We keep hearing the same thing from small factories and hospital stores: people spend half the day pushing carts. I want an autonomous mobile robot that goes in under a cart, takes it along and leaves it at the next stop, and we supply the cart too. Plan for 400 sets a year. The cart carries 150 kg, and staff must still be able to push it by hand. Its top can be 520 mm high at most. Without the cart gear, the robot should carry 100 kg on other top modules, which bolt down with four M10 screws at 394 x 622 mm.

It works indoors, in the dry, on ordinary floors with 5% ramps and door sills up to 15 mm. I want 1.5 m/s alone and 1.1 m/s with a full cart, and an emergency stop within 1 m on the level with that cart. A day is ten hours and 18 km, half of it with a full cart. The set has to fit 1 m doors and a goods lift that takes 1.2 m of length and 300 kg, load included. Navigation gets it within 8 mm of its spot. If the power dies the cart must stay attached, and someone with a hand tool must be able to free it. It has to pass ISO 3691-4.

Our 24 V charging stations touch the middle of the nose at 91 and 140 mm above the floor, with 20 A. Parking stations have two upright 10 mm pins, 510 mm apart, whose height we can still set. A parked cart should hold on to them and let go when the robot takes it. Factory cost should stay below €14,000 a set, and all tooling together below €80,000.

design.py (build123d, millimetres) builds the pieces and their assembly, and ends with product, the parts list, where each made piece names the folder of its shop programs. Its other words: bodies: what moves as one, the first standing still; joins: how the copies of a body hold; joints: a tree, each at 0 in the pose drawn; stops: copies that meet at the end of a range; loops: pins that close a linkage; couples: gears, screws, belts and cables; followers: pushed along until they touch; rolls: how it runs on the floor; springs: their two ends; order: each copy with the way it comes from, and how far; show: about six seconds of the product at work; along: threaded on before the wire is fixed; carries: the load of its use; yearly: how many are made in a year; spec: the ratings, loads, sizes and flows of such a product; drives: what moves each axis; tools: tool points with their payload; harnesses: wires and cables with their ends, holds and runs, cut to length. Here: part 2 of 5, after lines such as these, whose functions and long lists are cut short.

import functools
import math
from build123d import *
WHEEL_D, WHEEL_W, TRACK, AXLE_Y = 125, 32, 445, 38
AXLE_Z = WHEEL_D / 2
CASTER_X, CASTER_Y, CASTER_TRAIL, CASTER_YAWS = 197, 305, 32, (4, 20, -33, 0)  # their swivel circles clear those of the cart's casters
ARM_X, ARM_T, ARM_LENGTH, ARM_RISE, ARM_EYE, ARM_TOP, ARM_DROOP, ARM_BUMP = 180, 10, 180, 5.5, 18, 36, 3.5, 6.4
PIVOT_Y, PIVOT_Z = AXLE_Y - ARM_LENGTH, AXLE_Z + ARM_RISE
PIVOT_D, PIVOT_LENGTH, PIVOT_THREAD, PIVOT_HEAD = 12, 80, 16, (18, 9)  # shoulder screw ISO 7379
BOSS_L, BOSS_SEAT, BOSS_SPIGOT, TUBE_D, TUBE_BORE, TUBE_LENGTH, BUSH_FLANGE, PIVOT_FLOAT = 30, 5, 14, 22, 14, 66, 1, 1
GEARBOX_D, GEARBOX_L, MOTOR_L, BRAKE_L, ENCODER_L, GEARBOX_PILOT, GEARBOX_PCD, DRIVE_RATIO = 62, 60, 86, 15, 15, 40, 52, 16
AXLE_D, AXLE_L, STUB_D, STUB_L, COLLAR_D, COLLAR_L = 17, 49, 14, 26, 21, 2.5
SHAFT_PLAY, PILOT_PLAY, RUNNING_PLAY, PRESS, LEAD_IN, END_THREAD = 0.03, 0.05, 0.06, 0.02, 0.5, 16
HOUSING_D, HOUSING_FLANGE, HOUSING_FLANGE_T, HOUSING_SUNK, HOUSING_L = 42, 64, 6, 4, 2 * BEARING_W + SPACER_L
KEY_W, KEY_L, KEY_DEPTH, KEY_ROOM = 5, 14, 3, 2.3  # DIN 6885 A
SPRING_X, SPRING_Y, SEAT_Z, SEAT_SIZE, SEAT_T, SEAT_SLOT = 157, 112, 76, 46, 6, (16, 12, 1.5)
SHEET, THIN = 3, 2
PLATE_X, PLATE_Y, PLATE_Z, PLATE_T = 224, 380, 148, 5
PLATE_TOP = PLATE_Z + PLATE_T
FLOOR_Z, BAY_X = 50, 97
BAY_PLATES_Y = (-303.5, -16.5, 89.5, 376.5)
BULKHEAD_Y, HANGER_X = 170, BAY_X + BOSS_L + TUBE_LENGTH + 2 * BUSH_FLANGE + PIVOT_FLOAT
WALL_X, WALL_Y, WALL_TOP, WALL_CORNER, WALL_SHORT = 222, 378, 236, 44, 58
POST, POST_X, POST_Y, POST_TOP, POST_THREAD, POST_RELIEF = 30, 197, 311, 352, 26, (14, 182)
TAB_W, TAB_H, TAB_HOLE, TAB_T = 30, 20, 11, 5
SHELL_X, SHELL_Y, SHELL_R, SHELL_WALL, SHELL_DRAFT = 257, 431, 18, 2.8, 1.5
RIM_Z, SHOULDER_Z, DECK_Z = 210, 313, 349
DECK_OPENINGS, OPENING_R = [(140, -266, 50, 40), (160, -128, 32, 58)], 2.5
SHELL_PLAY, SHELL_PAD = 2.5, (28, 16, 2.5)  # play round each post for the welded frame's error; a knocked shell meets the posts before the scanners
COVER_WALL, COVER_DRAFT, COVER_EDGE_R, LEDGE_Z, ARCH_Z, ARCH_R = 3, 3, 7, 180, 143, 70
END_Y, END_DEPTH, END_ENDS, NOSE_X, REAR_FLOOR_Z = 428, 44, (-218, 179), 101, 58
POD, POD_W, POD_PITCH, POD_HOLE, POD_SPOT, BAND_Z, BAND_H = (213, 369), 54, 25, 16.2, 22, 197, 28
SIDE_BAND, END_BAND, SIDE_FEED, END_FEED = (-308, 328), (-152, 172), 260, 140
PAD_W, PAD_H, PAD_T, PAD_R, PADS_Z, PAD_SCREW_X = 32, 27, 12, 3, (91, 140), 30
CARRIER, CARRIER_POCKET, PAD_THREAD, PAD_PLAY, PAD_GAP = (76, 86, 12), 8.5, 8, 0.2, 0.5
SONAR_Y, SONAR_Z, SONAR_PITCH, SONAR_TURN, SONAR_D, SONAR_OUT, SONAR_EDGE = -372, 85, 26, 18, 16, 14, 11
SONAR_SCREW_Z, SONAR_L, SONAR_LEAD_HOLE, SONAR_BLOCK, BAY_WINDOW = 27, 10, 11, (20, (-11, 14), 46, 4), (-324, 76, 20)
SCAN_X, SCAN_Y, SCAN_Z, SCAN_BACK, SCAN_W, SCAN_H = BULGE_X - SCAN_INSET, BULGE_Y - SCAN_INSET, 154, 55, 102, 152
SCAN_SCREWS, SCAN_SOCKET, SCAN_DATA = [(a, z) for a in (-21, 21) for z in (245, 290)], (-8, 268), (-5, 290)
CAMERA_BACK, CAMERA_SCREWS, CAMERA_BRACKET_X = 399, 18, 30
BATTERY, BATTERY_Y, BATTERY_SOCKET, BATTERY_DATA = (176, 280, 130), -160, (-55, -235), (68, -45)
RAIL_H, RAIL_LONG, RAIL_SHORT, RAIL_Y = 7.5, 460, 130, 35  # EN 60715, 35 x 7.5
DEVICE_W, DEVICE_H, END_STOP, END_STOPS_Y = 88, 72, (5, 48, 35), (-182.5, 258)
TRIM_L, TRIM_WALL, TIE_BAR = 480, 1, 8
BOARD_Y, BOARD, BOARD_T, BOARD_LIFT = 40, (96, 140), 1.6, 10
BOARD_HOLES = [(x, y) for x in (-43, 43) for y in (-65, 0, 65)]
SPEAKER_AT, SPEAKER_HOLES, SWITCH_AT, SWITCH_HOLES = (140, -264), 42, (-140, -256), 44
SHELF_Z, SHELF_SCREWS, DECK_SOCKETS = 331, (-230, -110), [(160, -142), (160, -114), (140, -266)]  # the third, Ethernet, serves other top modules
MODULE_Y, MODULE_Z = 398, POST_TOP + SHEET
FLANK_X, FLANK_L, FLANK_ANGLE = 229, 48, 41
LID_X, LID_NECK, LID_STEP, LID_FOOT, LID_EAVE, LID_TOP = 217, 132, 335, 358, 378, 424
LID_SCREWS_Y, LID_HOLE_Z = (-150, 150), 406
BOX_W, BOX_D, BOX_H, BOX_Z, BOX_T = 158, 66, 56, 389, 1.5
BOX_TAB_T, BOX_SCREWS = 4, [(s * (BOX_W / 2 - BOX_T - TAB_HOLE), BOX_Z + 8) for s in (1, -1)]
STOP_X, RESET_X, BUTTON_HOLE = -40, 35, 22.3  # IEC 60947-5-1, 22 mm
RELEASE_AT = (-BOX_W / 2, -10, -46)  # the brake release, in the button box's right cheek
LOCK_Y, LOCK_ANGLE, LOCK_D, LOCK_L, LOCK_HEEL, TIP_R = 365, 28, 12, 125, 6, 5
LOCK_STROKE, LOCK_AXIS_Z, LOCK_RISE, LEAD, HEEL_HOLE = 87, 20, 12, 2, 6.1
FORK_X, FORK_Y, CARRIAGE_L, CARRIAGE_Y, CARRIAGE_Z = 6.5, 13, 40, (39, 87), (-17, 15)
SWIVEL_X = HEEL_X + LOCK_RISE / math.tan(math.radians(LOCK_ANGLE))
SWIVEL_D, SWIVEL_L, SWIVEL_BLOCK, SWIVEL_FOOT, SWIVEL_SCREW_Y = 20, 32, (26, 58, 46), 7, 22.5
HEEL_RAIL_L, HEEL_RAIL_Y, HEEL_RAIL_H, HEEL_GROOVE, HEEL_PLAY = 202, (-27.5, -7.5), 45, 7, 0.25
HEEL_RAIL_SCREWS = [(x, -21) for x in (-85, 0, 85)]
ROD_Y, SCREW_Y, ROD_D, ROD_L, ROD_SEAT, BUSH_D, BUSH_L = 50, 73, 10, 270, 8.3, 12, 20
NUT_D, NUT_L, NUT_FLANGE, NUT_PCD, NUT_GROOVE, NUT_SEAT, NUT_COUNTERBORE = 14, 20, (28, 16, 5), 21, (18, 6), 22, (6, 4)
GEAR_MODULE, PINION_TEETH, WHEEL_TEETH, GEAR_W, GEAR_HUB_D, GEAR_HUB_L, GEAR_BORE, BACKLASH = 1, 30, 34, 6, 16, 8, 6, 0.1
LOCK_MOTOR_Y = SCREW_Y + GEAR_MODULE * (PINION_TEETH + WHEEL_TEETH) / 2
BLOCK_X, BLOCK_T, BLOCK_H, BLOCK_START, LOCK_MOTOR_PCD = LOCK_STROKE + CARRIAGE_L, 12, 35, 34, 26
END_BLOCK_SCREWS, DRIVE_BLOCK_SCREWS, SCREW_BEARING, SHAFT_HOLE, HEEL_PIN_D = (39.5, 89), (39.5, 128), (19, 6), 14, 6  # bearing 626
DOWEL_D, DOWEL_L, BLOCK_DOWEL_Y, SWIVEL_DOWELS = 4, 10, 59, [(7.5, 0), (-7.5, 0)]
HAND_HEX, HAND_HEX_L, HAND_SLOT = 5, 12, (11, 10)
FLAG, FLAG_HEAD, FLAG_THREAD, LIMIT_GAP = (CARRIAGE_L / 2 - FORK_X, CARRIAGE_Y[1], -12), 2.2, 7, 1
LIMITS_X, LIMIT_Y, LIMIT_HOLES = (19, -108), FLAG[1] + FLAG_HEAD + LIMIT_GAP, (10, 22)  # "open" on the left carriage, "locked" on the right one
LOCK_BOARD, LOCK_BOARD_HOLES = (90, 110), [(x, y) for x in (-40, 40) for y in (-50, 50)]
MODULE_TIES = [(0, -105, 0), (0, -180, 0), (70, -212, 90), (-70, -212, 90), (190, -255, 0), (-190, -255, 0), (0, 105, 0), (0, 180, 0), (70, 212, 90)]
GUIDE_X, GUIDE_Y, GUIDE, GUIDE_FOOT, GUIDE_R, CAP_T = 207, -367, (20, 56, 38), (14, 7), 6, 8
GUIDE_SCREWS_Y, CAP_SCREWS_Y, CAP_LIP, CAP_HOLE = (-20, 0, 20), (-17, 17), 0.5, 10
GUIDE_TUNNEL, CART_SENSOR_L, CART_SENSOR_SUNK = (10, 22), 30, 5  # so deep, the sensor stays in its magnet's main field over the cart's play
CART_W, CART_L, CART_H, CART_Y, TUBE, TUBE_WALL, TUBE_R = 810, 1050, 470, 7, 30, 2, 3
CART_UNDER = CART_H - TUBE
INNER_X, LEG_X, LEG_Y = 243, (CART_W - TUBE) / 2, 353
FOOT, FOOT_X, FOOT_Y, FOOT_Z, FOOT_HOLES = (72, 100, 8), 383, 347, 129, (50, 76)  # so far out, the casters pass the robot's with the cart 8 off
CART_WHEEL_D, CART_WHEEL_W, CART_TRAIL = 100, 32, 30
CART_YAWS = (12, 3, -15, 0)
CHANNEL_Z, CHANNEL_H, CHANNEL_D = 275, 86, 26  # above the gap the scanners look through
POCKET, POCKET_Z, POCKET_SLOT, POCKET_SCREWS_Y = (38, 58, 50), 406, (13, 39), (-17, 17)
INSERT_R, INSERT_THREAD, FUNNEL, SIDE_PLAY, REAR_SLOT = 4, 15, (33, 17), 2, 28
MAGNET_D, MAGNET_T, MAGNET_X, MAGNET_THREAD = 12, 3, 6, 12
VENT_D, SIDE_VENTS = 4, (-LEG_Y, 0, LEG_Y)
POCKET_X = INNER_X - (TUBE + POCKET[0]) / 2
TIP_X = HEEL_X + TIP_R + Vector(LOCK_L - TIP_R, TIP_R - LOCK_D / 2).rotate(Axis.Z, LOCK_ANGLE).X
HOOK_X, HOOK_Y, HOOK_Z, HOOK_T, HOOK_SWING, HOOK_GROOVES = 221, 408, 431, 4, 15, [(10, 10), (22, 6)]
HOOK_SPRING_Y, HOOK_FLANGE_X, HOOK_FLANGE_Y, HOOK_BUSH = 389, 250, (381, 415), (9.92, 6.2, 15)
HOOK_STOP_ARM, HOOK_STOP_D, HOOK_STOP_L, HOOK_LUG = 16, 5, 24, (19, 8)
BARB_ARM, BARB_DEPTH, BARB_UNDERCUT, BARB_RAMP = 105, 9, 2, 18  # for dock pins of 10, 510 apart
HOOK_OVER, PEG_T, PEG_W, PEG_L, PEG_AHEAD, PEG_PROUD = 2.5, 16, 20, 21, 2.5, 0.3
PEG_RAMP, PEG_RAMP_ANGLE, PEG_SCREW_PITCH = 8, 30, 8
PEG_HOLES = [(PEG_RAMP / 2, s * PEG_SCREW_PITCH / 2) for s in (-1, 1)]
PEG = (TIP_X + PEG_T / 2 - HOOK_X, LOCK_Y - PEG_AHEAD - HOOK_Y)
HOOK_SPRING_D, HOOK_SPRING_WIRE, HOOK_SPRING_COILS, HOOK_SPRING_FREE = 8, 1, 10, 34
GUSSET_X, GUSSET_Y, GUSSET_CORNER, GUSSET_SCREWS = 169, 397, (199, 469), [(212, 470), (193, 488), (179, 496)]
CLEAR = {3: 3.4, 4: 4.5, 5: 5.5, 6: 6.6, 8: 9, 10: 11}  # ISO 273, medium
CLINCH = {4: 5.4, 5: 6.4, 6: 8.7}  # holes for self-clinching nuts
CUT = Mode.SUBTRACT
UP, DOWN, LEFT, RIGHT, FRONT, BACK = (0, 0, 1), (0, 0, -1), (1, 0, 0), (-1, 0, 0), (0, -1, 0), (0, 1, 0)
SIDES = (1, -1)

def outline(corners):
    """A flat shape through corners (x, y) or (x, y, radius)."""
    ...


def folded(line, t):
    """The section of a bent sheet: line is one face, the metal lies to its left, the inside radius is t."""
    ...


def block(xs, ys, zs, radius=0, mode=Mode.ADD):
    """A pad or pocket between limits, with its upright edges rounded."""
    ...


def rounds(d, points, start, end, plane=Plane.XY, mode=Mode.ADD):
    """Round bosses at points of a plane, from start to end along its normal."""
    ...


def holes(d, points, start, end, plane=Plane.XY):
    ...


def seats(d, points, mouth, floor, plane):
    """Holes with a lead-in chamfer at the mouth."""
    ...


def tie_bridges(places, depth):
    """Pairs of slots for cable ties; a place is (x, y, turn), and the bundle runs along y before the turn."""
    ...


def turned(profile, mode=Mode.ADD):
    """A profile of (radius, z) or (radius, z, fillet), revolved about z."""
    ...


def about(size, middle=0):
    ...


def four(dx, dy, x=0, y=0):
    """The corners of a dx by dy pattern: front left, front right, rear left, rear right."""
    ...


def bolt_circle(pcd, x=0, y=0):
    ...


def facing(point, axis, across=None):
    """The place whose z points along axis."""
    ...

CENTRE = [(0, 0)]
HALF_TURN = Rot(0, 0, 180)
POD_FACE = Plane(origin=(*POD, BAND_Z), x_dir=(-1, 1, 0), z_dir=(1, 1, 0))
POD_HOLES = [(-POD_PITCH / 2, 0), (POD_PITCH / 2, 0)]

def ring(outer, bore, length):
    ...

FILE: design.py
# ---------------------------------------------------------------- coupling module

LOCK_ENDS = [Pos(0, -LOCK_Y, MODULE_Z), HALF_TURN * Pos(0, -LOCK_Y, MODULE_Z)]
SWIVEL_SCREWS = four(2 * SWIVEL_X, 2 * SWIVEL_SCREW_Y)
BLOCK_SCREWS = [(BLOCK_X + BLOCK_T / 2, y) for y in DRIVE_BLOCK_SCREWS] + [(-BLOCK_X - BLOCK_T / 2, y) for y in END_BLOCK_SCREWS]
LIMIT_SCREWS = [(x, LIMIT_Y + y) for x in LIMITS_X for y in LIMIT_HOLES]
GUIDE_SCREW_X = -(GUIDE[0] + GUIDE_FOOT[0]) / 2
GUIDE_SCREWS = [(s * (GUIDE_X + GUIDE_SCREW_X), way * (GUIDE_Y + y)) for way in SIDES for s in SIDES for y in GUIDE_SCREWS_Y]
BLOCK_DOWELS = [(s * (BLOCK_X + BLOCK_T / 2), BLOCK_DOWEL_Y) for s in SIDES]
SWIVEL_DOWEL_HOLES = [(s * SWIVEL_X + x, y) for s in SIDES for x, y in SWIVEL_DOWELS]


def at_both_ends(points):
    return [(s * x, s * (y - LOCK_Y)) for s in SIDES for x, y in points]


MODULE_NUTS = at_both_ends(SWIVEL_SCREWS + BLOCK_SCREWS + HEEL_RAIL_SCREWS) + GUIDE_SCREWS


def make_module_tray():
    x, z = FLANK_X + FLANK_L * math.cos(math.radians(FLANK_ANGLE)), -FLANK_L * math.sin(math.radians(FLANK_ANGLE))
    with BuildPart() as tray:
        extrude(Plane.XZ * folded([(x, z), (FLANK_X, 0), (-FLANK_X, 0), (-x, z)], SHEET), MODULE_Y, both=True)
        x, y, width, length = DECK_OPENINGS[1]
        block(about(width, x), about(length, y), (-SHEET, 0), 6, CUT)
        tie_bridges(MODULE_TIES, SHEET)
        holes(CLEAR[10], four(2 * POST_X, 2 * POST_Y), -SHEET, 0)
        holes(CLINCH[5], MODULE_NUTS, -SHEET, 0)
        holes(DOWEL_D + SHAFT_PLAY, at_both_ends(SWIVEL_DOWEL_HOLES + BLOCK_DOWELS[:1]), -SHEET, 0)
        with BuildSketch():  # the lead screw's shoulders set the end block along its slot
            with Locations(at_both_ends(BLOCK_DOWELS[1:])):
                SlotOverall(2 * DOWEL_D, DOWEL_D + 2 * PILOT_PLAY)
        extrude(amount=-SHEET, mode=CUT)
        holes(3, at_both_ends(LIMIT_SCREWS), -SHEET, 0)
        holes(4.2, LOCK_BOARD_HOLES, -SHEET, 0)
    return tray.part


LID_LINE = [(LID_X, LID_FOOT), (LID_X, LID_EAVE), (LID_NECK + 4, LID_TOP), (-LID_NECK - 4, LID_TOP), (-LID_X, LID_EAVE), (-LID_X, LID_FOOT)]


def make_lid():
    """Through a slot in each eave a nut driver reaches a lead screw, to wind the locks back without power."""
    width, reach = HAND_SLOT
    eave = Vector(*LID_LINE[1])
    slope = (Vector(*LID_LINE[2]) - eave).normalized()
    low, high, across = eave - Vector(0, reach), eave + slope * reach, slope.rotate(Axis.Z, -90) * 2 * THIN
    slot = outline([(p.X, p.Y) for p in (low - Vector(2 * THIN, 0), low + Vector(reach, 0), high + across * 3, high - across)])
    with BuildPart() as lid:
        extrude(Plane.XZ * folded(LID_LINE, THIN), LID_STEP, both=True)
        block(about(2 * LID_NECK), about(2 * MODULE_Y), (LID_TOP - THIN, LID_TOP), 2 * THIN)
        holes(CLEAR[5], [(y, MODULE_Z + TAB_HOLE) for y in LID_SCREWS_Y], -LID_X, LID_X, Plane.YZ)
        for turn in (Pos(), HALF_TURN):
            extrude(turn * (Plane.XZ.offset(SCREW_Y - LOCK_Y) * slot), width / 2, both=True, mode=CUT)
    return lid.part


def make_lid_end():
    """It closes the lid's stepped end. The locking pins pass through its two slots."""
    half = [(LID_NECK, -MODULE_Y), (LID_NECK, -LID_STEP), (LID_X, -LID_STEP)]
    with BuildPart() as end:
        extrude(Plane.XY.offset(LID_FOOT) * folded([(-x, y) for x, y in half[::-1]] + half, THIN), LID_TOP - THIN - LID_FOOT)
        with BuildSketch(Plane.XZ):
            Polygon((LID_X, 0), *LID_LINE[1:-1], (-LID_X, 0), align=None)
            offset(amount=-THIN - 0.4, kind=Kind.INTERSECTION)
            with Locations((0, LID_TOP)):
                Rectangle(2 * (LID_NECK + 3), 10)
        extrude(amount=MODULE_Y, mode=Mode.INTERSECT)
        with BuildSketch(Plane.YZ):
            with Locations((-LOCK_Y, LID_FOOT)):
                RectangleRounded(LOCK_D + 3, 100, 3)
        extrude(amount=LID_NECK, both=True, mode=CUT)
        holes(16, [(0, LID_HOLE_Z)], MODULE_Y - THIN, MODULE_Y, Plane.XZ)
        holes(CLEAR[4], BOX_SCREWS, MODULE_Y - THIN, MODULE_Y, Plane.XZ)
        holes(GUIDE_TUNNEL[0], [(s * GUIDE_X, LID_FOOT) for s in SIDES], LID_STEP - THIN, LID_STEP, Plane.XZ)  # for the cart sensors' leads
    return end.part


def make_button_box():
    """Drawn face up. Its corner seams stay open by a hair."""
    x, y, relief = BOX_W / 2, BOX_H / 2, 2 * BOX_T + 0.5
    with BuildPart() as box:
        extrude(Plane.XZ * folded([(x, -BOX_D), (x, 0), (-x, 0), (-x, -BOX_D)], BOX_T), y - relief, both=True)
        extrude(Plane.YZ * folded([(y, -BOX_D), (y, 0), (-y, 0), (-y, -BOX_D)], BOX_T), x - relief, both=True)
        for s in SIDES:
            block(about(BOX_W), about(BOX_T, s * (y - BOX_T / 2)), (-BOX_D, -relief))
            block(about(BOX_T, s * (x - BOX_T / 2)), about(BOX_H - 2 * BOX_T - 0.4), (-BOX_D, -relief))
        holes(BUTTON_HOLE, [(STOP_X, 0), (RESET_X, 0)], -BOX_T, 0)
        holes(POD_HOLE, CENTRE, -BOX_T, 0, Plane(facing(RELEASE_AT, RIGHT)))
    return box.part


def make_lock_pin():
    r = (LOCK_D - RUNNING_PLAY) / 2
    with BuildPart() as pin:
        turned([(0, -LOCK_HEEL), (r - 1.5, -LOCK_HEEL), (r, 1.5 - LOCK_HEEL), (r, LOCK_L, TIP_R), (0, LOCK_L)])
        holes(HEEL_HOLE, CENTRE, -LOCK_D, LOCK_D, Plane.XZ)
    return pin.part


def make_swivel():
    with BuildPart() as swivel:
        rounds(SWIVEL_D - RUNNING_PLAY, CENTRE, *about(SWIVEL_L))
        chamfer(swivel.edges().filter_by(GeomType.CIRCLE), LEAD_IN)
        holes(LOCK_D, CENTRE, -SWIVEL_D, SWIVEL_D, Plane.YZ)
    return swivel.part


SWIVEL_Z, SWIVEL_SLOT, SWIVEL_SLOT_Z = LOCK_AXIS_Z + LOCK_RISE, LOCK_D + 0.6, 16


def make_swivel_block():
    width, length, height = SWIVEL_BLOCK
    with BuildPart() as fork:
        block(about(width), about(length), (0, SWIVEL_FOOT))
        block(about(width), about(SWIVEL_L), (SWIVEL_FOOT, height))
        block(about(width), about(SWIVEL_SLOT), (SWIVEL_SLOT_Z, height), mode=CUT)
        seats(SWIVEL_D, [(0, SWIVEL_Z)], SWIVEL_L / 2, -SWIVEL_L / 2, Plane.XZ)
        holes(CLEAR[5], [(0, s * SWIVEL_SCREW_Y) for s in SIDES], 0, SWIVEL_FOOT)
        holes(DOWEL_D - PRESS, SWIVEL_DOWELS, 0, SWIVEL_SLOT_Z)
    return fork.part


FORK_SLOT, FORK_FLOOR, CARRIAGE_R = LOCK_D + 0.3, -9, 3
NUT_SCREWS = [(SCREW_Y, s * NUT_PCD / 2) for s in SIDES]


@functools.cache
def make_left_carriage():
    """Drawn about the pin's heel: a fork on an arm, seats for two bushes and the flanged lead nut, and a thread for the screw that trips a limit sensor."""
    outer, (near, far), (low, high) = CARRIAGE_L - FORK_X, CARRIAGE_Y, CARRIAGE_Z
    with BuildPart() as carriage:
        with BuildSketch(Plane.XY.offset(low)):
            add(outline([(-FORK_X, -FORK_Y), (FORK_X, -FORK_Y), (FORK_X, near, CARRIAGE_R), (outer, near), (outer, far), (-FORK_X, far)]))
        extrude(amount=high - low)
        block(about(2 * FORK_X), about(FORK_SLOT), (FORK_FLOOR, high), mode=CUT)
        seats(HEEL_PIN_D - PRESS, CENTRE, FORK_Y, -FORK_Y, Plane.XZ)
        seats(BUSH_D, [(ROD_Y, 0)], outer, -FORK_X, Plane.YZ)
        holes(CLEAR[10], [(SCREW_Y, 0)], -FORK_X, outer, Plane.YZ)
        block((-FORK_X, NUT_GROOVE[1] - FORK_X), about(NUT_GROOVE[0], SCREW_Y), CARRIAGE_Z, mode=CUT)
        seats(NUT_D, [(SCREW_Y, 0)], NUT_GROOVE[1] - FORK_X, NUT_SEAT - FORK_X, Plane.YZ)
        holes(CLEAR[3], NUT_SCREWS, -FORK_X, outer, Plane.YZ)
        holes(NUT_COUNTERBORE[0], NUT_SCREWS, outer - NUT_COUNTERBORE[1], outer, Plane.YZ)
        holes(4, CENTRE, -FLAG_THREAD, 0, Plane(facing(FLAG, BACK)))
    return carriage.part


def make_right_carriage():
    with BuildPart() as carriage:
        add(make_left_carriage())
        mirror(about=Plane.YZ, mode=Mode.REPLACE)
    return carriage.part


HEEL_GROOVE_Z = (LOCK_AXIS_Z + CARRIAGE_Z[0] - HEEL_PLAY, LOCK_AXIS_Z + CARRIAGE_Z[1] + HEEL_PLAY)


def make_heel_rail():
    """The forks' outer cheeks run in its groove, so that the pins' leverage doesn't bend the lead screw."""
    face = HEEL_RAIL_Y[1]
    with BuildPart() as rail:
        block(about(HEEL_RAIL_L), HEEL_RAIL_Y, (0, HEEL_RAIL_H))
        block(about(HEEL_RAIL_L), (face - HEEL_GROOVE, face), HEEL_GROOVE_Z, mode=CUT)
        holes(CLEAR[5], HEEL_RAIL_SCREWS, 0, HEEL_RAIL_H)
    return rail.part


def bearing_block(side, screws):
    """Its inner face is x = 0: seats for the guide rod and a 626 bearing."""
    block(sorted((0, side * BLOCK_T)), (BLOCK_START, screws[1] + 6), (0, BLOCK_H))
    seats(ROD_D + PILOT_PLAY, [(ROD_Y, LOCK_AXIS_Z)], 0, side * ROD_SEAT, Plane.YZ)
    seats(SCREW_BEARING[0] - PRESS, [(SCREW_Y, LOCK_AXIS_Z)], 0, side * SCREW_BEARING[1], Plane.YZ)
    holes(SHAFT_HOLE, [(SCREW_Y, LOCK_AXIS_Z)], 0, side * BLOCK_T, Plane.YZ)
    holes(CLEAR[5], [(side * BLOCK_T / 2, y) for y in screws], 0, BLOCK_H)
    holes(DOWEL_D - PRESS, [(side * BLOCK_T / 2, BLOCK_DOWEL_Y)], 0, BLOCK_H)


def make_end_block():
    with BuildPart() as support:
        bearing_block(-1, END_BLOCK_SCREWS)
    return support.part


def make_drive_block():
    with BuildPart() as support:
        bearing_block(1, DRIVE_BLOCK_SCREWS)
        seats(SHAFT_HOLE, [(LOCK_MOTOR_Y, LOCK_AXIS_Z)], 0, BLOCK_T, Plane.YZ)
        holes(CLEAR[3], bolt_circle(LOCK_MOTOR_PCD, LOCK_MOTOR_Y, LOCK_AXIS_Z), 0, BLOCK_T, Plane.YZ)
    return support.part


def gear_outline(teeth):
    """Involute teeth of 20 degrees, with a tooth on +x."""
    pitch = GEAR_MODULE * teeth / 2
    base, root, tip = pitch * math.cos(math.radians(20)), pitch - 1.25 * GEAR_MODULE, pitch + GEAR_MODULE

    def involute(r):
        return math.tan(roll := math.acos(min(base / r, 1))) - roll

    def point(r, side, k):
        angle = 2 * math.pi * k / teeth + side * ((math.pi * GEAR_MODULE / 2 - BACKLASH) / (2 * pitch) + involute(pitch) - involute(r))
        return r * math.cos(angle), r * math.sin(angle)

    edges = []
    for k in range(teeth):
        for side in SIDES:
            edges += [Edge.make_line(point(root, side, k), point(base, side, k)), Edge.make_three_point_arc(*(point(r, side, k) for r in (base, pitch, tip)))]
        edges += [Edge.make_line(point(tip, -1, k), point(tip, 1, k)), Edge.make_line(point(root, 1, k), point(root, -1, k + 1))]
    return Face(Wire(edges))


def make_gear(teeth):
    with BuildPart() as gear:
        rounds(GEAR_HUB_D, CENTRE, 0, GEAR_HUB_L)
        extrude(Plane.XY.offset(GEAR_HUB_L) * gear_outline(teeth), GEAR_W, dir=UP)
        holes(GEAR_BORE, CENTRE, 0, GEAR_HUB_L + GEAR_W)
        holes(4, [(0, GEAR_HUB_L / 2)], 0, GEAR_HUB_D, Plane.YZ)
    return gear.part


def make_lock_pinion():
    return make_gear(PINION_TEETH)


def make_lock_gear():
    return make_gear(WHEEL_TEETH)


def guide_plan(grow=0):
    x, y = GUIDE[0] / 2 + grow, GUIDE[1] / 2 + grow
    return outline([(-x, -y), (x, -y, GUIDE_R), (x, y, GUIDE_R), (-x, y)])


@functools.cache
def make_left_guide_block():
    """It stands 5 under a pocket of the cart, and on a sill takes the cart's weight before the pin can. The front ones carry the cart sensors."""
    width, length, height = GUIDE
    with BuildPart() as guide:
        extrude(guide_plan(), height)
        block(about(GUIDE_FOOT[0], GUIDE_SCREW_X), about(length), (0, GUIDE_FOOT[1]))
        holes(CLEAR[5], [(GUIDE_SCREW_X, y) for y in GUIDE_SCREWS_Y], 0, GUIDE_FOOT[1])
        holes(4, [(0, y) for y in CAP_SCREWS_Y], height - 10, height)
        holes(8, CENTRE, 0, height)
        with BuildSketch():  # cable way
            SlotCenterPoint((0, length / 2), (0, 0), GUIDE_TUNNEL[0])
        extrude(amount=GUIDE_TUNNEL[1], mode=CUT)
    return guide.part


def make_right_guide_block():
    with BuildPart() as guide:
        add(make_left_guide_block())
        mirror(about=Plane.YZ, mode=Mode.REPLACE)
    return guide.part


def make_guide_cap():
    with BuildPart() as cap:
        extrude(guide_plan(CAP_LIP), CAP_T)
        holes(CAP_HOLE, CENTRE, 0, CAP_T)
        with Locations([(0, y, CAP_T) for y in CAP_SCREWS_Y]):
            CounterSinkHole(CLEAR[4] / 2, 4.5, counter_sink_angle=90)
    return cap.part


# ---------------------------------------------------------------- cart

def cart_tube(length, mitred=False, vents=()):
    """Square tube along z. A mitred one is longest at +x; its vents open into the tubes that butt on it."""
    with BuildPart() as tube:
        with BuildSketch():
            RectangleRounded(TUBE, TUBE, TUBE_R)
            RectangleRounded(TUBE - 2 * TUBE_WALL, TUBE - 2 * TUBE_WALL, TUBE_R - TUBE_WALL, mode=CUT)
        extrude(amount=length / 2, both=True)
        for s in SIDES if mitred else ():
            split(bisect_by=Plane(origin=(TUBE / 2, 0, s * length / 2), z_dir=(1, 0, -s)))
        if vents:
            holes(VENT_D, [(0, z) for z in vents], -TUBE, 0, Plane.YZ)
    return tube.part


LEG_L = CART_UNDER - FOOT_Z - FOOT[2]


def make_side_tube():
    with BuildPart() as tube:
        add(cart_tube(CART_L, mitred=True))
        holes(VENT_D, [(0, z) for z in SIDE_VENTS], 0, TUBE, Plane.XZ)
    return tube.part


def make_end_tube():
    return cart_tube(CART_W, mitred=True, vents=(-INNER_X, INNER_X))


def make_inner_tube():
    return cart_tube(CART_L - 2 * TUBE)


def make_leg():
    return cart_tube(LEG_L)


def make_side_channel():
    half = CHANNEL_H / 2
    with BuildPart() as channel:
        extrude(Plane.XZ * folded([(CHANNEL_D, half), (0, half), (0, -half), (CHANNEL_D, -half)], SHEET), LEG_Y - TUBE / 2, both=True)
    return channel.part


def make_foot_plate():
    with BuildPart() as foot:
        block(about(FOOT[0]), about(FOOT[1]), (0, FOOT[2]), 5)
        holes(8, four(*FOOT_HOLES), 0, FOOT[2])
    return foot.part


def make_lock_housing():
    depth, length, height = POCKET
    with BuildPart() as housing:
        extrude(Plane.YZ * folded([(length / 2, 0), (length / 2, height), (-length / 2, height), (-length / 2, 0)], SHEET), depth / 2, both=True)
        holes(CLEAR[5], [(0, y) for y in POCKET_SCREWS_Y], height - SHEET, height)
        block(about(depth), (0, length), (0, HOOK_Z + 6 - POCKET_Z), mode=CUT)  # the short rear leg lets the hook lever and its spring in
    return housing.part


INSERT_L, INSERT_H = POCKET[1] - 2 * SHEET - 0.6, POCKET[2] - SHEET
FRONT_FLOOR = round(TIP_X + SIDE_PLAY - POCKET_X, 2)
REAR_FLOOR = round(HOOK_X + Vector(PEG[0] + PEG_T / 2, PEG[1] - PEG_W / 2).rotate(Axis.Z, HOOK_OVER).X - POCKET_X, 2)


def pocket_insert(floor, width):
    """The pin swings up from -x through a funnel into a blind slot. The front slots' walls tow the cart, and the floors of all four centre it."""
    depth, half = POCKET[0], INSERT_L / 2
    funnel = outline([(-FUNNEL[0] / 2, 0), (FUNNEL[0] / 2, 0), (width / 2, FUNNEL[1]), (-width / 2, FUNNEL[1])])
    with BuildSketch(mode=Mode.PRIVATE) as slot:
        SlotOverall(2 * POCKET_SLOT[1], width, rotation=90)
        add(funnel)
    extrude(Plane.YZ * outline([(-half, 0), (half, 0), (half, INSERT_H, INSERT_R), (-half, INSERT_H, INSERT_R)]), depth / 2, both=True)
    extrude(Plane.YZ.offset(floor) * slot.sketch, depth, dir=RIGHT, mode=CUT)
    holes(5, [(0, y) for y in POCKET_SCREWS_Y], INSERT_H - INSERT_THREAD, INSERT_H)


def make_front_insert():
    with BuildPart() as insert:
        pocket_insert(FRONT_FLOOR, POCKET_SLOT[0])
        holes(MAGNET_D + 0.2, [(MAGNET_X, 0)], 0, MAGNET_T)
        holes(3, [(MAGNET_X, 0)], 0, MAGNET_THREAD)
    return insert.part


def make_rear_insert():
    """Its wide slot takes up the welded frame's error of length. The hook lever and its spring lie in the stepped groove at its back, and the lever's peg between the pin and the floor."""
    with BuildPart() as insert:
        pocket_insert(REAR_FLOOR, REAR_SLOT)
        for depth, height in HOOK_GROOVES:
            block((POCKET[0] / 2 - depth, POCKET[0]), about(POCKET[1]), about(height, HOOK_Z - POCKET_Z), mode=CUT)
    return insert.part


HOOK_STOP = Vector(-HOOK_STOP_ARM, (HOOK_LUG[1] + HOOK_STOP_D) / 2).rotate(Axis.Z, -HOOK_SWING)
HOOK_SPRING_FITTED = HOOK_FLANGE_X - HOOK_X - 5


@functools.cache
def make_left_hook_plate():
    """A gusset under the cart's rear corner, drawn about the hook's pivot; its flange seats the spring."""
    flange, start, end = HOOK_FLANGE_X + SHEET - HOOK_X, GUSSET_Y - HOOK_Y, CART_Y + CART_L / 2 - 12 - HOOK_Y
    inner, beside, (front, back) = GUSSET_X - HOOK_X, INNER_X - TUBE / 2 + SHEET - HOOK_X, (y - HOOK_Y for y in HOOK_FLANGE_Y)
    with BuildPart() as plate:
        extrude(Plane.XZ.offset(-end) * folded([(flange, -20), (flange, 0), (inner, 0)], SHEET), end - front)
        extrude(outline([(inner, front), (beside, front), (beside, start), (GUSSET_CORNER[0] - HOOK_X, start), (inner, GUSSET_CORNER[1] - HOOK_Y)]), -SHEET, mode=CUT)
        block((flange - 3 * SHEET, flange), (back, end), (-20, 0), mode=CUT)
        holes(5, [(x - HOOK_X, y - HOOK_Y) for x, y in GUSSET_SCREWS], -SHEET, 0)
        holes(CLINCH[6], CENTRE, -SHEET, 0)
        holes(HOOK_STOP_D, [(HOOK_STOP.X, HOOK_STOP.Y)], -SHEET, 0)
        holes(3, [(HOOK_SPRING_Y - HOOK_Y, HOOK_Z - CART_UNDER)], flange - SHEET, flange, Plane.YZ)
    return plate.part


def make_right_hook_plate():
    with BuildPart() as plate:
        add(make_left_hook_plate())
        mirror(about=Plane.YZ, mode=Mode.REPLACE)
    return plate.part


def make_hook_lever():
    """The locking pin pushes the peg under its nose aside, which draws the barb back by 27. The barb is undercut, so a pull on the dock's pin shuts it."""
    nose, spring, (near, far) = TIP_X + PEG_PROUD - HOOK_X, HOOK_SPRING_Y - HOOK_Y, about(PEG_W, PEG[1])
    barb = [(5, BARB_ARM, 1), (5 + BARB_DEPTH, BARB_ARM - BARB_UNDERCUT, 0.5), (0, BARB_ARM + BARB_RAMP, 2), (-5, BARB_ARM + BARB_RAMP, 2)]
    with BuildPart() as lever:
        with BuildSketch():
            add(outline([(nose, near, 1), (5, near, 2), (5, spring - 2), (10, spring - 2), (10, spring + 2), (5, spring + 2), *barb, (-5, far, 1), (nose, far, 1)]))
            Circle(11)
            RectangleRounded(*HOOK_LUG, 2, align=(Align.MAX, Align.CENTER))
        extrude(amount=HOOK_T / 2, both=True)
        holes(10, CENTRE, *about(HOOK_T))
        holes(3, [(PEG[0] + x, PEG[1] + y) for x, y in PEG_HOLES], *about(HOOK_T))
    return lever.part


def make_hook_peg():
    """The shut lever carries it rearward, so it is set ahead: the rising locking pin meets its ramp, and pushes it aside, from anywhere in the wide slot."""
    ramp = Plane(origin=(PEG_RAMP - PEG_T / 2, 0, PEG_L), z_dir=Vector(LEFT).rotate(Axis.Y, PEG_RAMP_ANGLE))
    with BuildPart() as peg:
        block(about(PEG_T), about(PEG_W), (0, PEG_L))
        split(bisect_by=ramp)
        holes(CLEAR[3], PEG_HOLES, 0, PEG_L)
    return peg.part


HOOK_COLLAR, HOOK_BUSH_L = CART_UNDER - SHEET - HOOK_Z - HOOK_T / 2 - 0.2, CART_UNDER - SHEET - HOOK_Z + HOOK_T / 2 + 0.2


def make_hook_bush():
    d, bore, collar = HOOK_BUSH
    with BuildPart() as bush:
        rounds(collar, CENTRE, 0, HOOK_COLLAR)
        rounds(d, CENTRE, HOOK_COLLAR, HOOK_BUSH_L)
        holes(bore, CENTRE, 0, HOOK_BUSH_L)
    return bush.part


def make_hook_spring():
    return ring(HOOK_SPRING_D, HOOK_SPRING_D - 2 * HOOK_SPRING_WIRE, HOOK_SPRING_FITTED)


# ---------------------------------------------------------------- standard parts

def hexagon(across, start, end, mode=Mode.ADD):
    corners = [Vector(across / math.sqrt(3), 0).rotate(Axis.Z, 60 * k) for k in range(6)]
    extrude(Plane.XY.offset(start) * outline([(c.X, c.Y) for c in corners]), end - start, mode=mode)


@functools.cache
def make_cap_screw(d, length):
    head, key = {3: (5.5, 2.5), 4: (7, 3), 5: (8.5, 4), 6: (10, 5), 8: (13, 6)}[d]  # ISO 4762
    with BuildPart() as screw:
        turned([(0, -length), (d / 2, -length), (d / 2, 0), (head / 2, 0), (head / 2, 0.9 * d), (head / 2 - 0.1 * d, d), (0, d)])
        hexagon(key, 0.45 * d, d, CUT)
    return screw.part


@functools.cache
def make_button_screw(d, length):
    head, key = {3: (5.7, 2), 4: (7.6, 2.5), 5: (9.5, 3), 6: (10.5, 4), 8: (14, 5), 10: (17.5, 6)}[d]  # ISO 7380
    with BuildPart() as screw:
        with BuildSketch(Plane.XZ):
            with BuildLine():
                Polyline((0.38 * d, 0.55 * d), (0, 0.55 * d), (0, -length), (d / 2, -length), (d / 2, 0), (head / 2, 0), (head / 2, 0.08 * d))
                RadiusArc((0.38 * d, 0.55 * d), (head / 2, 0.08 * d), 0.6 * head)
            make_face()
        revolve()
        hexagon(key, 0.2 * d, d, CUT)
    return screw.part


def make_sunk_screw(d, length):
    with BuildPart() as screw:  # ISO 10642
        turned([(0, -length), (d / 2, -length), (d / 2, -0.62 * d), (1.12 * d, 0), (0, 0)])
        hexagon(0.62 * d, -0.45 * d, 0, CUT)
    return screw.part


def make_shoulder_screw():
    with BuildPart() as screw:  # ISO 7379
        rounds(PIVOT_HEAD[0], CENTRE, 0, PIVOT_HEAD[1])
        rounds(PIVOT_D - PILOT_PLAY, CENTRE, -PIVOT_LENGTH, 0)
        rounds(10, CENTRE, -PIVOT_LENGTH - PIVOT_THREAD, -PIVOT_LENGTH)
        ends = screw.edges().filter_by(GeomType.CIRCLE).group_by(Axis.Z)
        chamfer(ends[0] + ends[-1], 2 * LEAD_IN)
        hexagon(6, PIVOT_HEAD[1] - 5, PIVOT_HEAD[1], CUT)
    return screw.part


def make_tapping_screw(d, length):
    with BuildPart() as screw:
        turned([(0, -length), (d / 2, d - length), (d / 2, 0), (d, 0), (d, 0.7 * d, 1.2), (0, 0.7 * d)])
        block(about(3.6), about(0.8), (1, d), mode=CUT)
        block(about(0.8), about(3.6), (1, d), mode=CUT)
    return screw.part


def make_set_screw(d, length):
    with BuildPart() as screw:  # ISO 4026
        turned([(0, -length), (0.38 * d, -length), (d / 2, 0.12 * d - length), (d / 2, 0), (0, 0)])
        hexagon(d / 2, -2, 0, CUT)
    return screw.part


def make_nut(d, across, height):
    with BuildPart() as nut:
        hexagon(across, 0, height)
        holes(d, CENTRE, 0, height)
    return nut.part


def make_clinch_nut(d):
    body, height = {4: (7.9, 2), 5: (8.7, 2), 6: (11, 4)}[d]
    with BuildPart() as nut:
        rounds(body, CENTRE, 0, height)
        rounds(CLINCH[d], CENTRE, -0.9, 0)
        holes(d, CENTRE, -0.9, height)
    return nut.part


def make_rod(d, length):
    with BuildPart() as rod:
        rounds(d, CENTRE, 0, length)
        chamfer(rod.edges().filter_by(GeomType.CIRCLE), 0.4)
    return rod.part


def make_pull_dowel(d, length):
    with BuildPart() as dowel:  # ISO 8735
        add(make_rod(d, length))
        holes(4, CENTRE, 0, 6)
    return dowel.part

def make_magnet():
    with BuildPart() as magnet:
        turned([(1.7, -MAGNET_T), (MAGNET_D / 2, -MAGNET_T), (MAGNET_D / 2, 0), (3.36, 0), (1.7, -1.66)])
    return magnet.part


def make_edge_trim():
    with BuildPart() as trim:
        block(about(THIN + 2 * TRIM_WALL), about(TRIM_L), (-TIE_BAR, TRIM_WALL))
        block(about(THIN - 0.2), about(TRIM_L), (-TIE_BAR, 0), mode=CUT)
    return trim.part


def make_key():
    with BuildPart() as key:
        with BuildSketch(Plane.YZ):
            SlotOverall(KEY_L, KEY_W, rotation=90)
        extrude(amount=KEY_W)
    return key.part


def make_hex_spacer(height):
    with BuildPart() as spacer:
        hexagon(8, 0, height)
        rounds(5, CENTRE, -6, 0)
        holes(5, CENTRE, height - 8, height)
    return spacer.part


def make_flanged_bush():
    with BuildPart() as bush:
        turned([(6, -12), (TUBE_BORE / 2 + PRESS, -12), (TUBE_BORE / 2 + PRESS, 0), (10, 0), (10, BUSH_FLANGE), (6, BUSH_FLANGE)])
    return bush.part


def make_grommet(bore):
    with BuildPart() as grommet:
        turned([(bore / 2, -THIN - 1.5), (10, -THIN - 1.5), (10, -THIN), (8, -THIN), (8, 0), (10, 0), (10, 1.5), (bore / 2, 1.5)])
    return grommet.part


def make_tie_mount():
    with BuildPart() as mount:
        block(about(19), about(19), (0, 2), 2)
        block(about(7), about(10), (2, 5))
        block(about(7), about(5), (2, 3.5), mode=CUT)
    return mount.part


def make_pad(width, length, thick):
    with BuildPart() as pad:
        block(about(width), about(length), (0, thick))
    return pad.part


# ---------------------------------------------------------------- bought units

def make_caster_stem():
    with BuildPart() as stem:
        rounds(10, CENTRE, 0, 25)
        hexagon(32, -6, 0)
        rounds(24, CENTRE, -16, -6)
    return stem.part


def make_caster_fork():
    axle = AXLE_Z - PLATE_Z
    with BuildPart() as fork:
        with BuildSketch(Plane.YZ):
            add(outline([(-21, -6), (-21, -52, 45), (CASTER_TRAIL, axle - 26, 17), (CASTER_TRAIL + 26, axle, 17), (21, -46, 30), (21, -6)]))
        extrude(amount=22, both=True)
        with BuildSketch():
            SlotCenterPoint((0, 50), (0, 0), 43)
        extrude(amount=-PLATE_Z, mode=Mode.INTERSECT)
        holes(WHEEL_D + 7, [(CASTER_TRAIL, axle)], *about(WHEEL_W + 1), Plane.YZ)
        holes(24.1, CENTRE, -16.1, 0)
        rounds(8, [(CASTER_TRAIL, axle)], *about(WHEEL_W + 2), Plane.YZ)
        for s in SIDES:  # the sunk caps over its axle
            holes(16, [(CASTER_TRAIL, axle)], s * 21, s * 22, Plane.YZ)
    return fork.part


def make_caster_wheel():
    half = WHEEL_W / 2
    with BuildPart() as wheel:
        turned([(4.05, -half - 0.3), (40, -half - 0.3), (41, 1 - half), (50, 2 - half), (50, half - 2), (41, half - 1), (40, half + 0.3), (4.05, half + 0.3)])
    return wheel.part


def make_caster_tyre(outer, inner, width, edge):
    with BuildPart() as tyre:
        turned([(inner / 2, -width / 2), (outer / 2, -width / 2, edge), (outer / 2, width / 2, edge), (inner / 2, width / 2)])
    return tyre.part


def make_cart_caster_plate():
    with BuildPart() as plate:
        block(about(68), about(94), (-3, 0), 8)
        holes(CLEAR[8], four(*FOOT_HOLES), -3, 0)
        turned([(0, -3), (30, -3), (30, -12, 3), (8, -12), (8, -18), (0, -18)])
    return plate.part


def make_cart_caster_fork():
    axle = CART_WHEEL_D / 2 - FOOT_Z
    with BuildPart() as fork:
        with BuildSketch(Plane.XY.offset(-15)):
            SlotCenterPoint((0, 40), (0, -4), 50)
        extrude(amount=-90)
        with BuildSketch(Plane.XY.offset(-20)):
            SlotCenterPoint((0, 40), (0, -4), 45)
        extrude(amount=-90, mode=CUT)
        with BuildSketch(Plane.YZ):
            add(outline([(-32, -12), (-32, -31), (2, -36, 24), (CART_TRAIL - 7, axle - 11, 9), (CART_TRAIL + 12, axle - 11, 9), (CART_TRAIL + 8, -48, 30), (24, -12)]))
        extrude(amount=26, both=True, mode=Mode.INTERSECT)
        turned([(0, -12), (32, -12, 3), (32, -20), (0, -20)])
        holes(16.1, CENTRE, -18.1, 0)
        rounds(10, [(CART_TRAIL, axle)], -33, 33, Plane.YZ)
        for s in SIDES:
            with BuildSketch(Plane.YZ.offset(s * 25)):
                with Locations((CART_TRAIL, axle)):
                    RegularPolygon(7, 6, major_radius=False)
            extrude(amount=s * 6)
    return fork.part


def make_cart_wheel():
    half = [(5.05, 22.2), (11, 22.2), (13, 6), (31, 6), (33, 15), (37, 15)]
    with BuildPart() as wheel:
        turned(half + [(r, -z) for r, z in half[::-1]])
    return wheel.part


MOTOR_END = -GEARBOX_L - MOTOR_L
BRAKE_END = MOTOR_END - BRAKE_L
MOTOR_LEAD_Z, BRAKE_LEAD_Z, ENCODER_LEAD_Z, LEAD_R, LEAD_OFFSET = MOTOR_END + 16, MOTOR_END - BRAKE_L / 2, BRAKE_END - ENCODER_L / 2, 38, 7


def make_gearbox():
    with BuildPart() as gearbox:
        rounds(GEARBOX_D, CENTRE, -GEARBOX_L, 0)
        rounds(GEARBOX_PILOT - 0.03, CENTRE, 0, 3)
        holes(26.2, CENTRE, -30, 3)
        holes(48, CENTRE, -GEARBOX_L, -28)
        holes(5, bolt_circle(GEARBOX_PCD), -12, 0)
    return gearbox.part


def make_planet_carrier():
    with BuildPart() as carrier:
        turned([(0, -44), (22, -44), (22, -28.2), (13, -28.2), (13, 3), (STUB_D / 2, 3), (STUB_D / 2, -22), (0, -22)])
        block((0, STUB_D / 2 + KEY_ROOM), about(KEY_W), (-22, 3), mode=CUT)
    return carrier.part


def make_motor_stator():
    with BuildPart() as stator:
        rounds(GEARBOX_D, CENTRE, MOTOR_END, -GEARBOX_L)
        chamfer(stator.edges().filter_by(GeomType.CIRCLE), 1.5)
        rounds(16, [(0, MOTOR_LEAD_Z)], 0, LEAD_R, Plane.YZ)
        holes(33, CENTRE, MOTOR_END + 10, -GEARBOX_L - 10)
        holes(8.1, CENTRE, MOTOR_END, -GEARBOX_L)
    return stator.part


def make_motor_rotor():
    with BuildPart() as rotor:
        rounds(8, CENTRE, BRAKE_END - 10, -44.5)
        rounds(32, CENTRE, MOTOR_END + 10.2, -GEARBOX_L - 10.2)
        rounds(13, CENTRE, 2 - GEARBOX_L, -44.5)
    return rotor.part


def make_motor_brake():
    with BuildPart() as brake:
        rounds(56, CENTRE, BRAKE_END, MOTOR_END)
        rounds(8, [(0, BRAKE_LEAD_Z)], 0, LEAD_R, Plane.YZ)
        holes(9, CENTRE, BRAKE_END, MOTOR_END)
    return brake.part


def make_encoder():
    """It has two read heads, each with its own lead."""
    with BuildPart() as encoder:
        rounds(50, CENTRE, BRAKE_END - ENCODER_L, BRAKE_END)
        rounds(10, [(s * LEAD_OFFSET, ENCODER_LEAD_Z) for s in SIDES], 0, LEAD_R, Plane.YZ)
        holes(9, CENTRE, BRAKE_END - 11, BRAKE_END)
    return encoder.part


def make_scanner():
    """It hangs upside down, with its conical window in the gap between the covers."""
    half = SCAN_W / 2
    with BuildPart() as scanner:
        turned([(0, SCAN_Z), (44, SCAN_Z), (44, SCAN_Z + 3), (47, SCAN_Z + 4), (47, SCAN_Z + 20, 1.5), (44.5, SCAN_Z + 21), (29, SCAN_Z + 52), (48, SCAN_Z + 58), (0, SCAN_Z + 58)])
        with BuildSketch(Plane.XY.offset(SCAN_Z + 58)):
            Circle(half)
            Rectangle(SCAN_W, SCAN_BACK, align=(Align.CENTER, Align.MIN))
        extrude(amount=SCAN_H - 58)
        chamfer(scanner.edges().group_by(Axis.Z)[-1], 3)
        holes(5, SCAN_SCREWS, -SCAN_BACK, 9 - SCAN_BACK, Plane.XZ)
    return scanner.part


def make_camera():
    with BuildPart() as camera:
        block(about(50), about(26), (0, 25), 10)
        holes(9, [(-12, 0), (12, 0)], 24, 25)
        holes(4, CENTRE, 24, 25)
        holes(3, [(s * CAMERA_SCREWS, 0) for s in SIDES], 0, 6)
    return camera.part


def make_sonar():
    with BuildPart() as sonar:
        rounds(SONAR_D, CENTRE, -SONAR_L, 1.5)
        holes(SONAR_D - 3, CENTRE, 0, 1.5)
    return sonar.part


def make_battery():
    with BuildPart() as battery:
        block(about(BATTERY[0]), about(BATTERY[1]), (0, BATTERY[2]), 8)
        block(about(22, BATTERY_SOCKET[0]), about(42, BATTERY_SOCKET[1] - BATTERY_Y), (BATTERY[2], BATTERY[2] + 6), 2)
        block(about(12, BATTERY_DATA[0]), about(12, BATTERY_DATA[1] - BATTERY_Y), (BATTERY[2], BATTERY[2] + 6), 2)
    return battery.part


def make_cased_unit(size, pattern, fins=0):
    """A closed electronic unit on a mounting plate with four holes."""
    width, length, height = size
    with BuildPart() as unit:
        block(about(pattern[0] + 11), about(pattern[1] + 11), (0, 3), 3)
        block(about(width), about(length), (0, height), 6)
        holes(CLEAR[4], four(*pattern), 0, 3)
        for k in range(fins):
            block(about(5, 10 * k - 5 * (fins - 1)), about(length), (height - 7, height), mode=CUT)
    return unit.part


def make_rail(length):
    half = [(13.5, 0), (13.5, RAIL_H - 1), (17.5, RAIL_H - 1), (17.5, RAIL_H), (12.5, RAIL_H), (12.5, 1)]
    with BuildPart() as rail:
        extrude(Plane.XZ * outline(half + [(-x, z) for x, z in half[::-1]]), length / 2, both=True)
        holes(CLEAR[4], [(0, s * (length / 2 - 9)) for s in (-1, 0, 1)], 0, 1)
    return rail.part


def make_rail_device(width, across=DEVICE_W, height=DEVICE_H, lever=False):
    """A housing that clips on the rail."""
    half = [(across / 2, height, 3), (across / 2, 4), (17.6, 4), (17, RAIL_H - 1), (17.5, RAIL_H - 1), (17.5, RAIL_H)]
    with BuildPart() as device:
        extrude(Plane.XZ * outline(half + [(-p[0], *p[1:]) for p in half[::-1]]), width / 2, both=True)
        if lever:
            block(about(10), about(12), (DEVICE_H, DEVICE_H + 8), 2)
    return device.part


def make_disconnect_switch():
    """Its knob hangs in the wheel arch, where a hand reaches it."""
    with BuildPart() as switch:
        block(about(56), about(56), (0, 3), 5)
        rounds(48, CENTRE, 3, 42)
        rounds(38, CENTRE, -8, 0)
        block(about(36), about(9), (-20, -8), 3)
        holes(6, [(0, s * 13) for s in SIDES], 30, 42)
        holes(CLEAR[4], four(SWITCH_HOLES, SWITCH_HOLES), 0, 3)
    return switch.part


def make_speaker():
    with BuildPart() as speaker:
        block(about(52), about(52), (0, 3), 5)
        turned([(0, 3), (23, 3), (14, 14), (16, 14), (16, 22), (0, 22)])
        turned([(0, 0), (20, 0), (6, 9), (0, 9)], CUT)
        holes(CLEAR[4], four(SPEAKER_HOLES, SPEAKER_HOLES), 0, 3)
    return speaker.part


def make_panel_unit(recess):
    """A button or socket for a hole of 16."""
    with BuildPart() as unit:
        turned([(0, -16), (8, -16), (8, 0), (10.5, 0), (9.5, 2), (7, 2), (7, 2 - recess), (0, 2 - recess)])
    return unit.part


def make_deck_socket():
    with BuildPart() as socket:
        rounds(16, CENTRE, -12, 0)
        hexagon(19, 0, 5)
        rounds(14, CENTRE, 5, DECK_Z - SHELF_Z)
    return socket.part


def make_stop_button():
    with BuildPart() as button:
        turned([(0, 20), (14, 20), (20, 25), (20, 35, 3), (11, 38), (10, 37.5), (0, 38)])
    return button.part


def make_button_collar(height):
    """The metal bezel and threaded neck of a 22 mm operator."""
    with BuildPart() as collar:
        turned([(0, -16), (11, -16), (11, 0), (14.5, 0), (14.5, 9, 1.5), (12, 9), (12, height), (0, height)])
    return collar.part


def make_contact_block():
    with BuildPart() as contacts:
        block(about(30), about(28), (-36, -10), 2)
        holes(22, CENTRE, -16, -10)
    return contacts.part


def make_legend_plate(width, below, above):
    with BuildPart() as plate:
        block(about(width), (-below, above), (0, 1), 4)
        holes(BUTTON_HOLE, CENTRE, 0, 1)
    return plate.part


GEAR_X = BLOCK_X + BLOCK_T + 1


def make_lead_screw():
    """One end has a flat for the gear, the other a hexagon to turn it by hand."""
    with BuildPart() as screw:
        rounds(10, CENTRE, -BLOCK_X, BLOCK_X)
        rounds(GEAR_BORE + PRESS / 4, CENTRE, *about(2 * (BLOCK_X + SCREW_BEARING[1])))
        rounds(GEAR_BORE - SHAFT_PLAY, CENTRE, -GEAR_X, GEAR_X + GEAR_HUB_L + GEAR_W)
        hexagon(HAND_HEX, -GEAR_X - HAND_HEX_L, -GEAR_X)
        block((2.5, 4), about(8), (GEAR_X, GEAR_X + 20), mode=CUT)
    return screw.part


NUT_HOLES = [(s * NUT_PCD / 2, 0) for s in SIDES]


def make_lead_nut():
    across, flats, thick = NUT_FLANGE
    with BuildPart() as nut:
        rounds(across, CENTRE, 0, thick)
        block(about(2 * across), about(flats), (0, thick), mode=Mode.INTERSECT)
        rounds(NUT_D - PILOT_PLAY, CENTRE, thick, NUT_L)
        holes(10.1, CENTRE, 0, NUT_L)
        holes(3, NUT_HOLES, 0, thick)
    return nut.part


def make_lock_motor():
    with BuildPart() as motor:
        turned([(0, -82), (15, -82), (15, -27), (16, -27), (16, 0), (6.98, 0), (6.98, 2), (3.05, 2), (3.05, -10), (0, -10)])
        holes(3, bolt_circle(LOCK_MOTOR_PCD), -6, 0)
    return motor.part


def make_lock_motor_shaft():
    with BuildPart() as shaft:
        rounds(GEAR_BORE, CENTRE, -9.9, BLOCK_T + 1 + GEAR_HUB_L + GEAR_W)
        block((2.5, 4), about(8), (BLOCK_T, 40), mode=CUT)
    return shaft.part


def make_limit_sensor():
    with BuildPart() as sensor:
        block(about(10), (0, 28), (0, 16), 1)
        holes(CLEAR[3], [(0, y) for y in LIMIT_HOLES], 0, 16)
    return sensor.part


# ---------------------------------------------------------------- boards

def make_board(size, mounts):
    with BuildPart() as board:
        block(about(size[0]), about(size[1]), (0, BOARD_T))
        holes(3.2, mounts, 0, BOARD_T)
    return board.part


def make_interface_board():
    return make_board(BOARD, BOARD_HOLES)


def make_lock_board():
    return make_board(LOCK_BOARD, LOCK_BOARD_HOLES)


# ---------------------------------------------------------------- places of the copies

def opposite(*places):
    """The places, and the same turned half round the robot."""
    return [*places, *(HALF_TURN * p for p in places)]


def level(points, z, axis=UP):
    return [facing((*p, z), axis, LEFT) for p in points]


def shifted(places, x=0, y=0, z=0):
    return [p * Pos(x, y, z) for p in places]


def spread(places, points, z=0):
    return [place * Pos(*p, z) for place in places for p in points]


def outward(x, y=AXLE_Y, z=AXLE_Z):
    """A left and a right place, each with z pointing away from the middle."""
    return [facing((s * x, y, z), (s, 0, 0), UP) for s in SIDES]


def locks(*places):
    return [end * p for end in LOCK_ENDS for p in places]


def pin_way(side):
    return Vector(side, 0, 0).rotate(Axis.Y, -side * LOCK_ANGLE)


OVER = Rot(180, 0, 0)
CART = Pos(0, CART_Y, 0)
NOSE, BOX_FACE = facing((0, -END_Y, 0), FRONT, LEFT), facing((0, -MODULE_Y - BOX_D, BOX_Z), FRONT, LEFT)
GEARMOTORS, AXLES = outward(ARM_X), outward(ARM_X + ARM_T - HOUSING_SUNK)
SPRINGS = [(s * SPRING_X, SPRING_Y) for s in SIDES]
PIVOT_TUBES = outward((BAY_X + BOSS_L + HANGER_X) / 2, PIVOT_Y, PIVOT_Z)
RELEASE = [BOX_FACE * facing(RELEASE_AT, RIGHT)]
PAD_BACKS = [NOSE * Pos(0, z, -COVER_WALL - CARRIER_POCKET) * OVER for z in PADS_Z]
CASTERS = [p * Rot(0, 0, yaw) for p, yaw in zip(level(four(2 * CASTER_X, 2 * CASTER_Y), PLATE_Z), CASTER_YAWS)]
CASTER_AXLES = [c * facing((0, CASTER_TRAIL, AXLE_Z - PLATE_Z), LEFT) for c in CASTERS]
FEET = level(four(2 * FOOT_X, 2 * FOOT_Y, 0, CART_Y), FOOT_Z)
CART_FORKS = [foot * Rot(0, 0, yaw) for foot, yaw in zip(FEET, CART_YAWS)]
CART_AXLES = [c * facing((0, CART_TRAIL, CART_WHEEL_D / 2 - FOOT_Z), LEFT) for c in CART_FORKS]
SONAR_HOLDERS = [facing((s * BAY_X, SONAR_Y, SONAR_Z), (0, 0, s), (s, 0, 0)) for s in SIDES]
SHELL_SEATS = opposite(*(Pos(s * POST_X, POST / 2 - POST_Y, DECK_Z - SHELL_WALL - SHELL_PAD[2]) for s in SIDES))
SIDE_LIGHTS = opposite(facing((WALL_X, sum(SIDE_BAND) / 2, BAND_Z), LEFT, BACK))
END_LIGHTS = opposite(facing((sum(END_BAND) / 2, WALL_Y, BAND_Z), BACK, RIGHT))
POD_UNITS = opposite(*spread([POD_FACE.location], POD_HOLES))
LOCK_BLOCKS = [facing((s * BLOCK_X, SCREW_Y, LOCK_AXIS_Z), (s, 0, 0)) for s in SIDES]
LOCK_MOTORS = locks(facing((BLOCK_X, LOCK_MOTOR_Y, LOCK_AXIS_Z), LEFT, UP))
PINION_TURN = Rot(0, 0, 180 / PINION_TEETH)
GUIDES = [facing((s * GUIDE_X, GUIDE_Y, MODULE_Z + GUIDE[2]), UP, (s, 0, 0)) for s in SIDES]
POCKETS = four(2 * POCKET_X, 2 * LOCK_Y)
INSERTS = [facing((x, y, POCKET_Z), UP, (x, 0, 0)) for x, y in POCKETS]
MAGNETS = [p * Pos(MAGNET_X, 0, 0) * OVER for p in INSERTS[:2]]
HOOKS = [(s * HOOK_X, HOOK_Y) for s in SIDES]
PEGS = [facing((s * (HOOK_X + PEG[0]), HOOK_Y + PEG[1], HOOK_Z - HOOK_T / 2), DOWN, (s, 0, 0)) for s in SIDES]

AT = {
    "Load post": [p * Rot(0, 0, a) for p, a in zip(level(four(2 * POST_X, 2 * POST_Y), PLATE_TOP), (0, 0, 180, 180))],
    "Bay plate": [Pos(0, y, 0) for y in BAY_PLATES_Y],
    "Bulkhead": opposite(Pos(0, -BULKHEAD_Y, 0), Pos(0, BULKHEAD_Y, 0)),
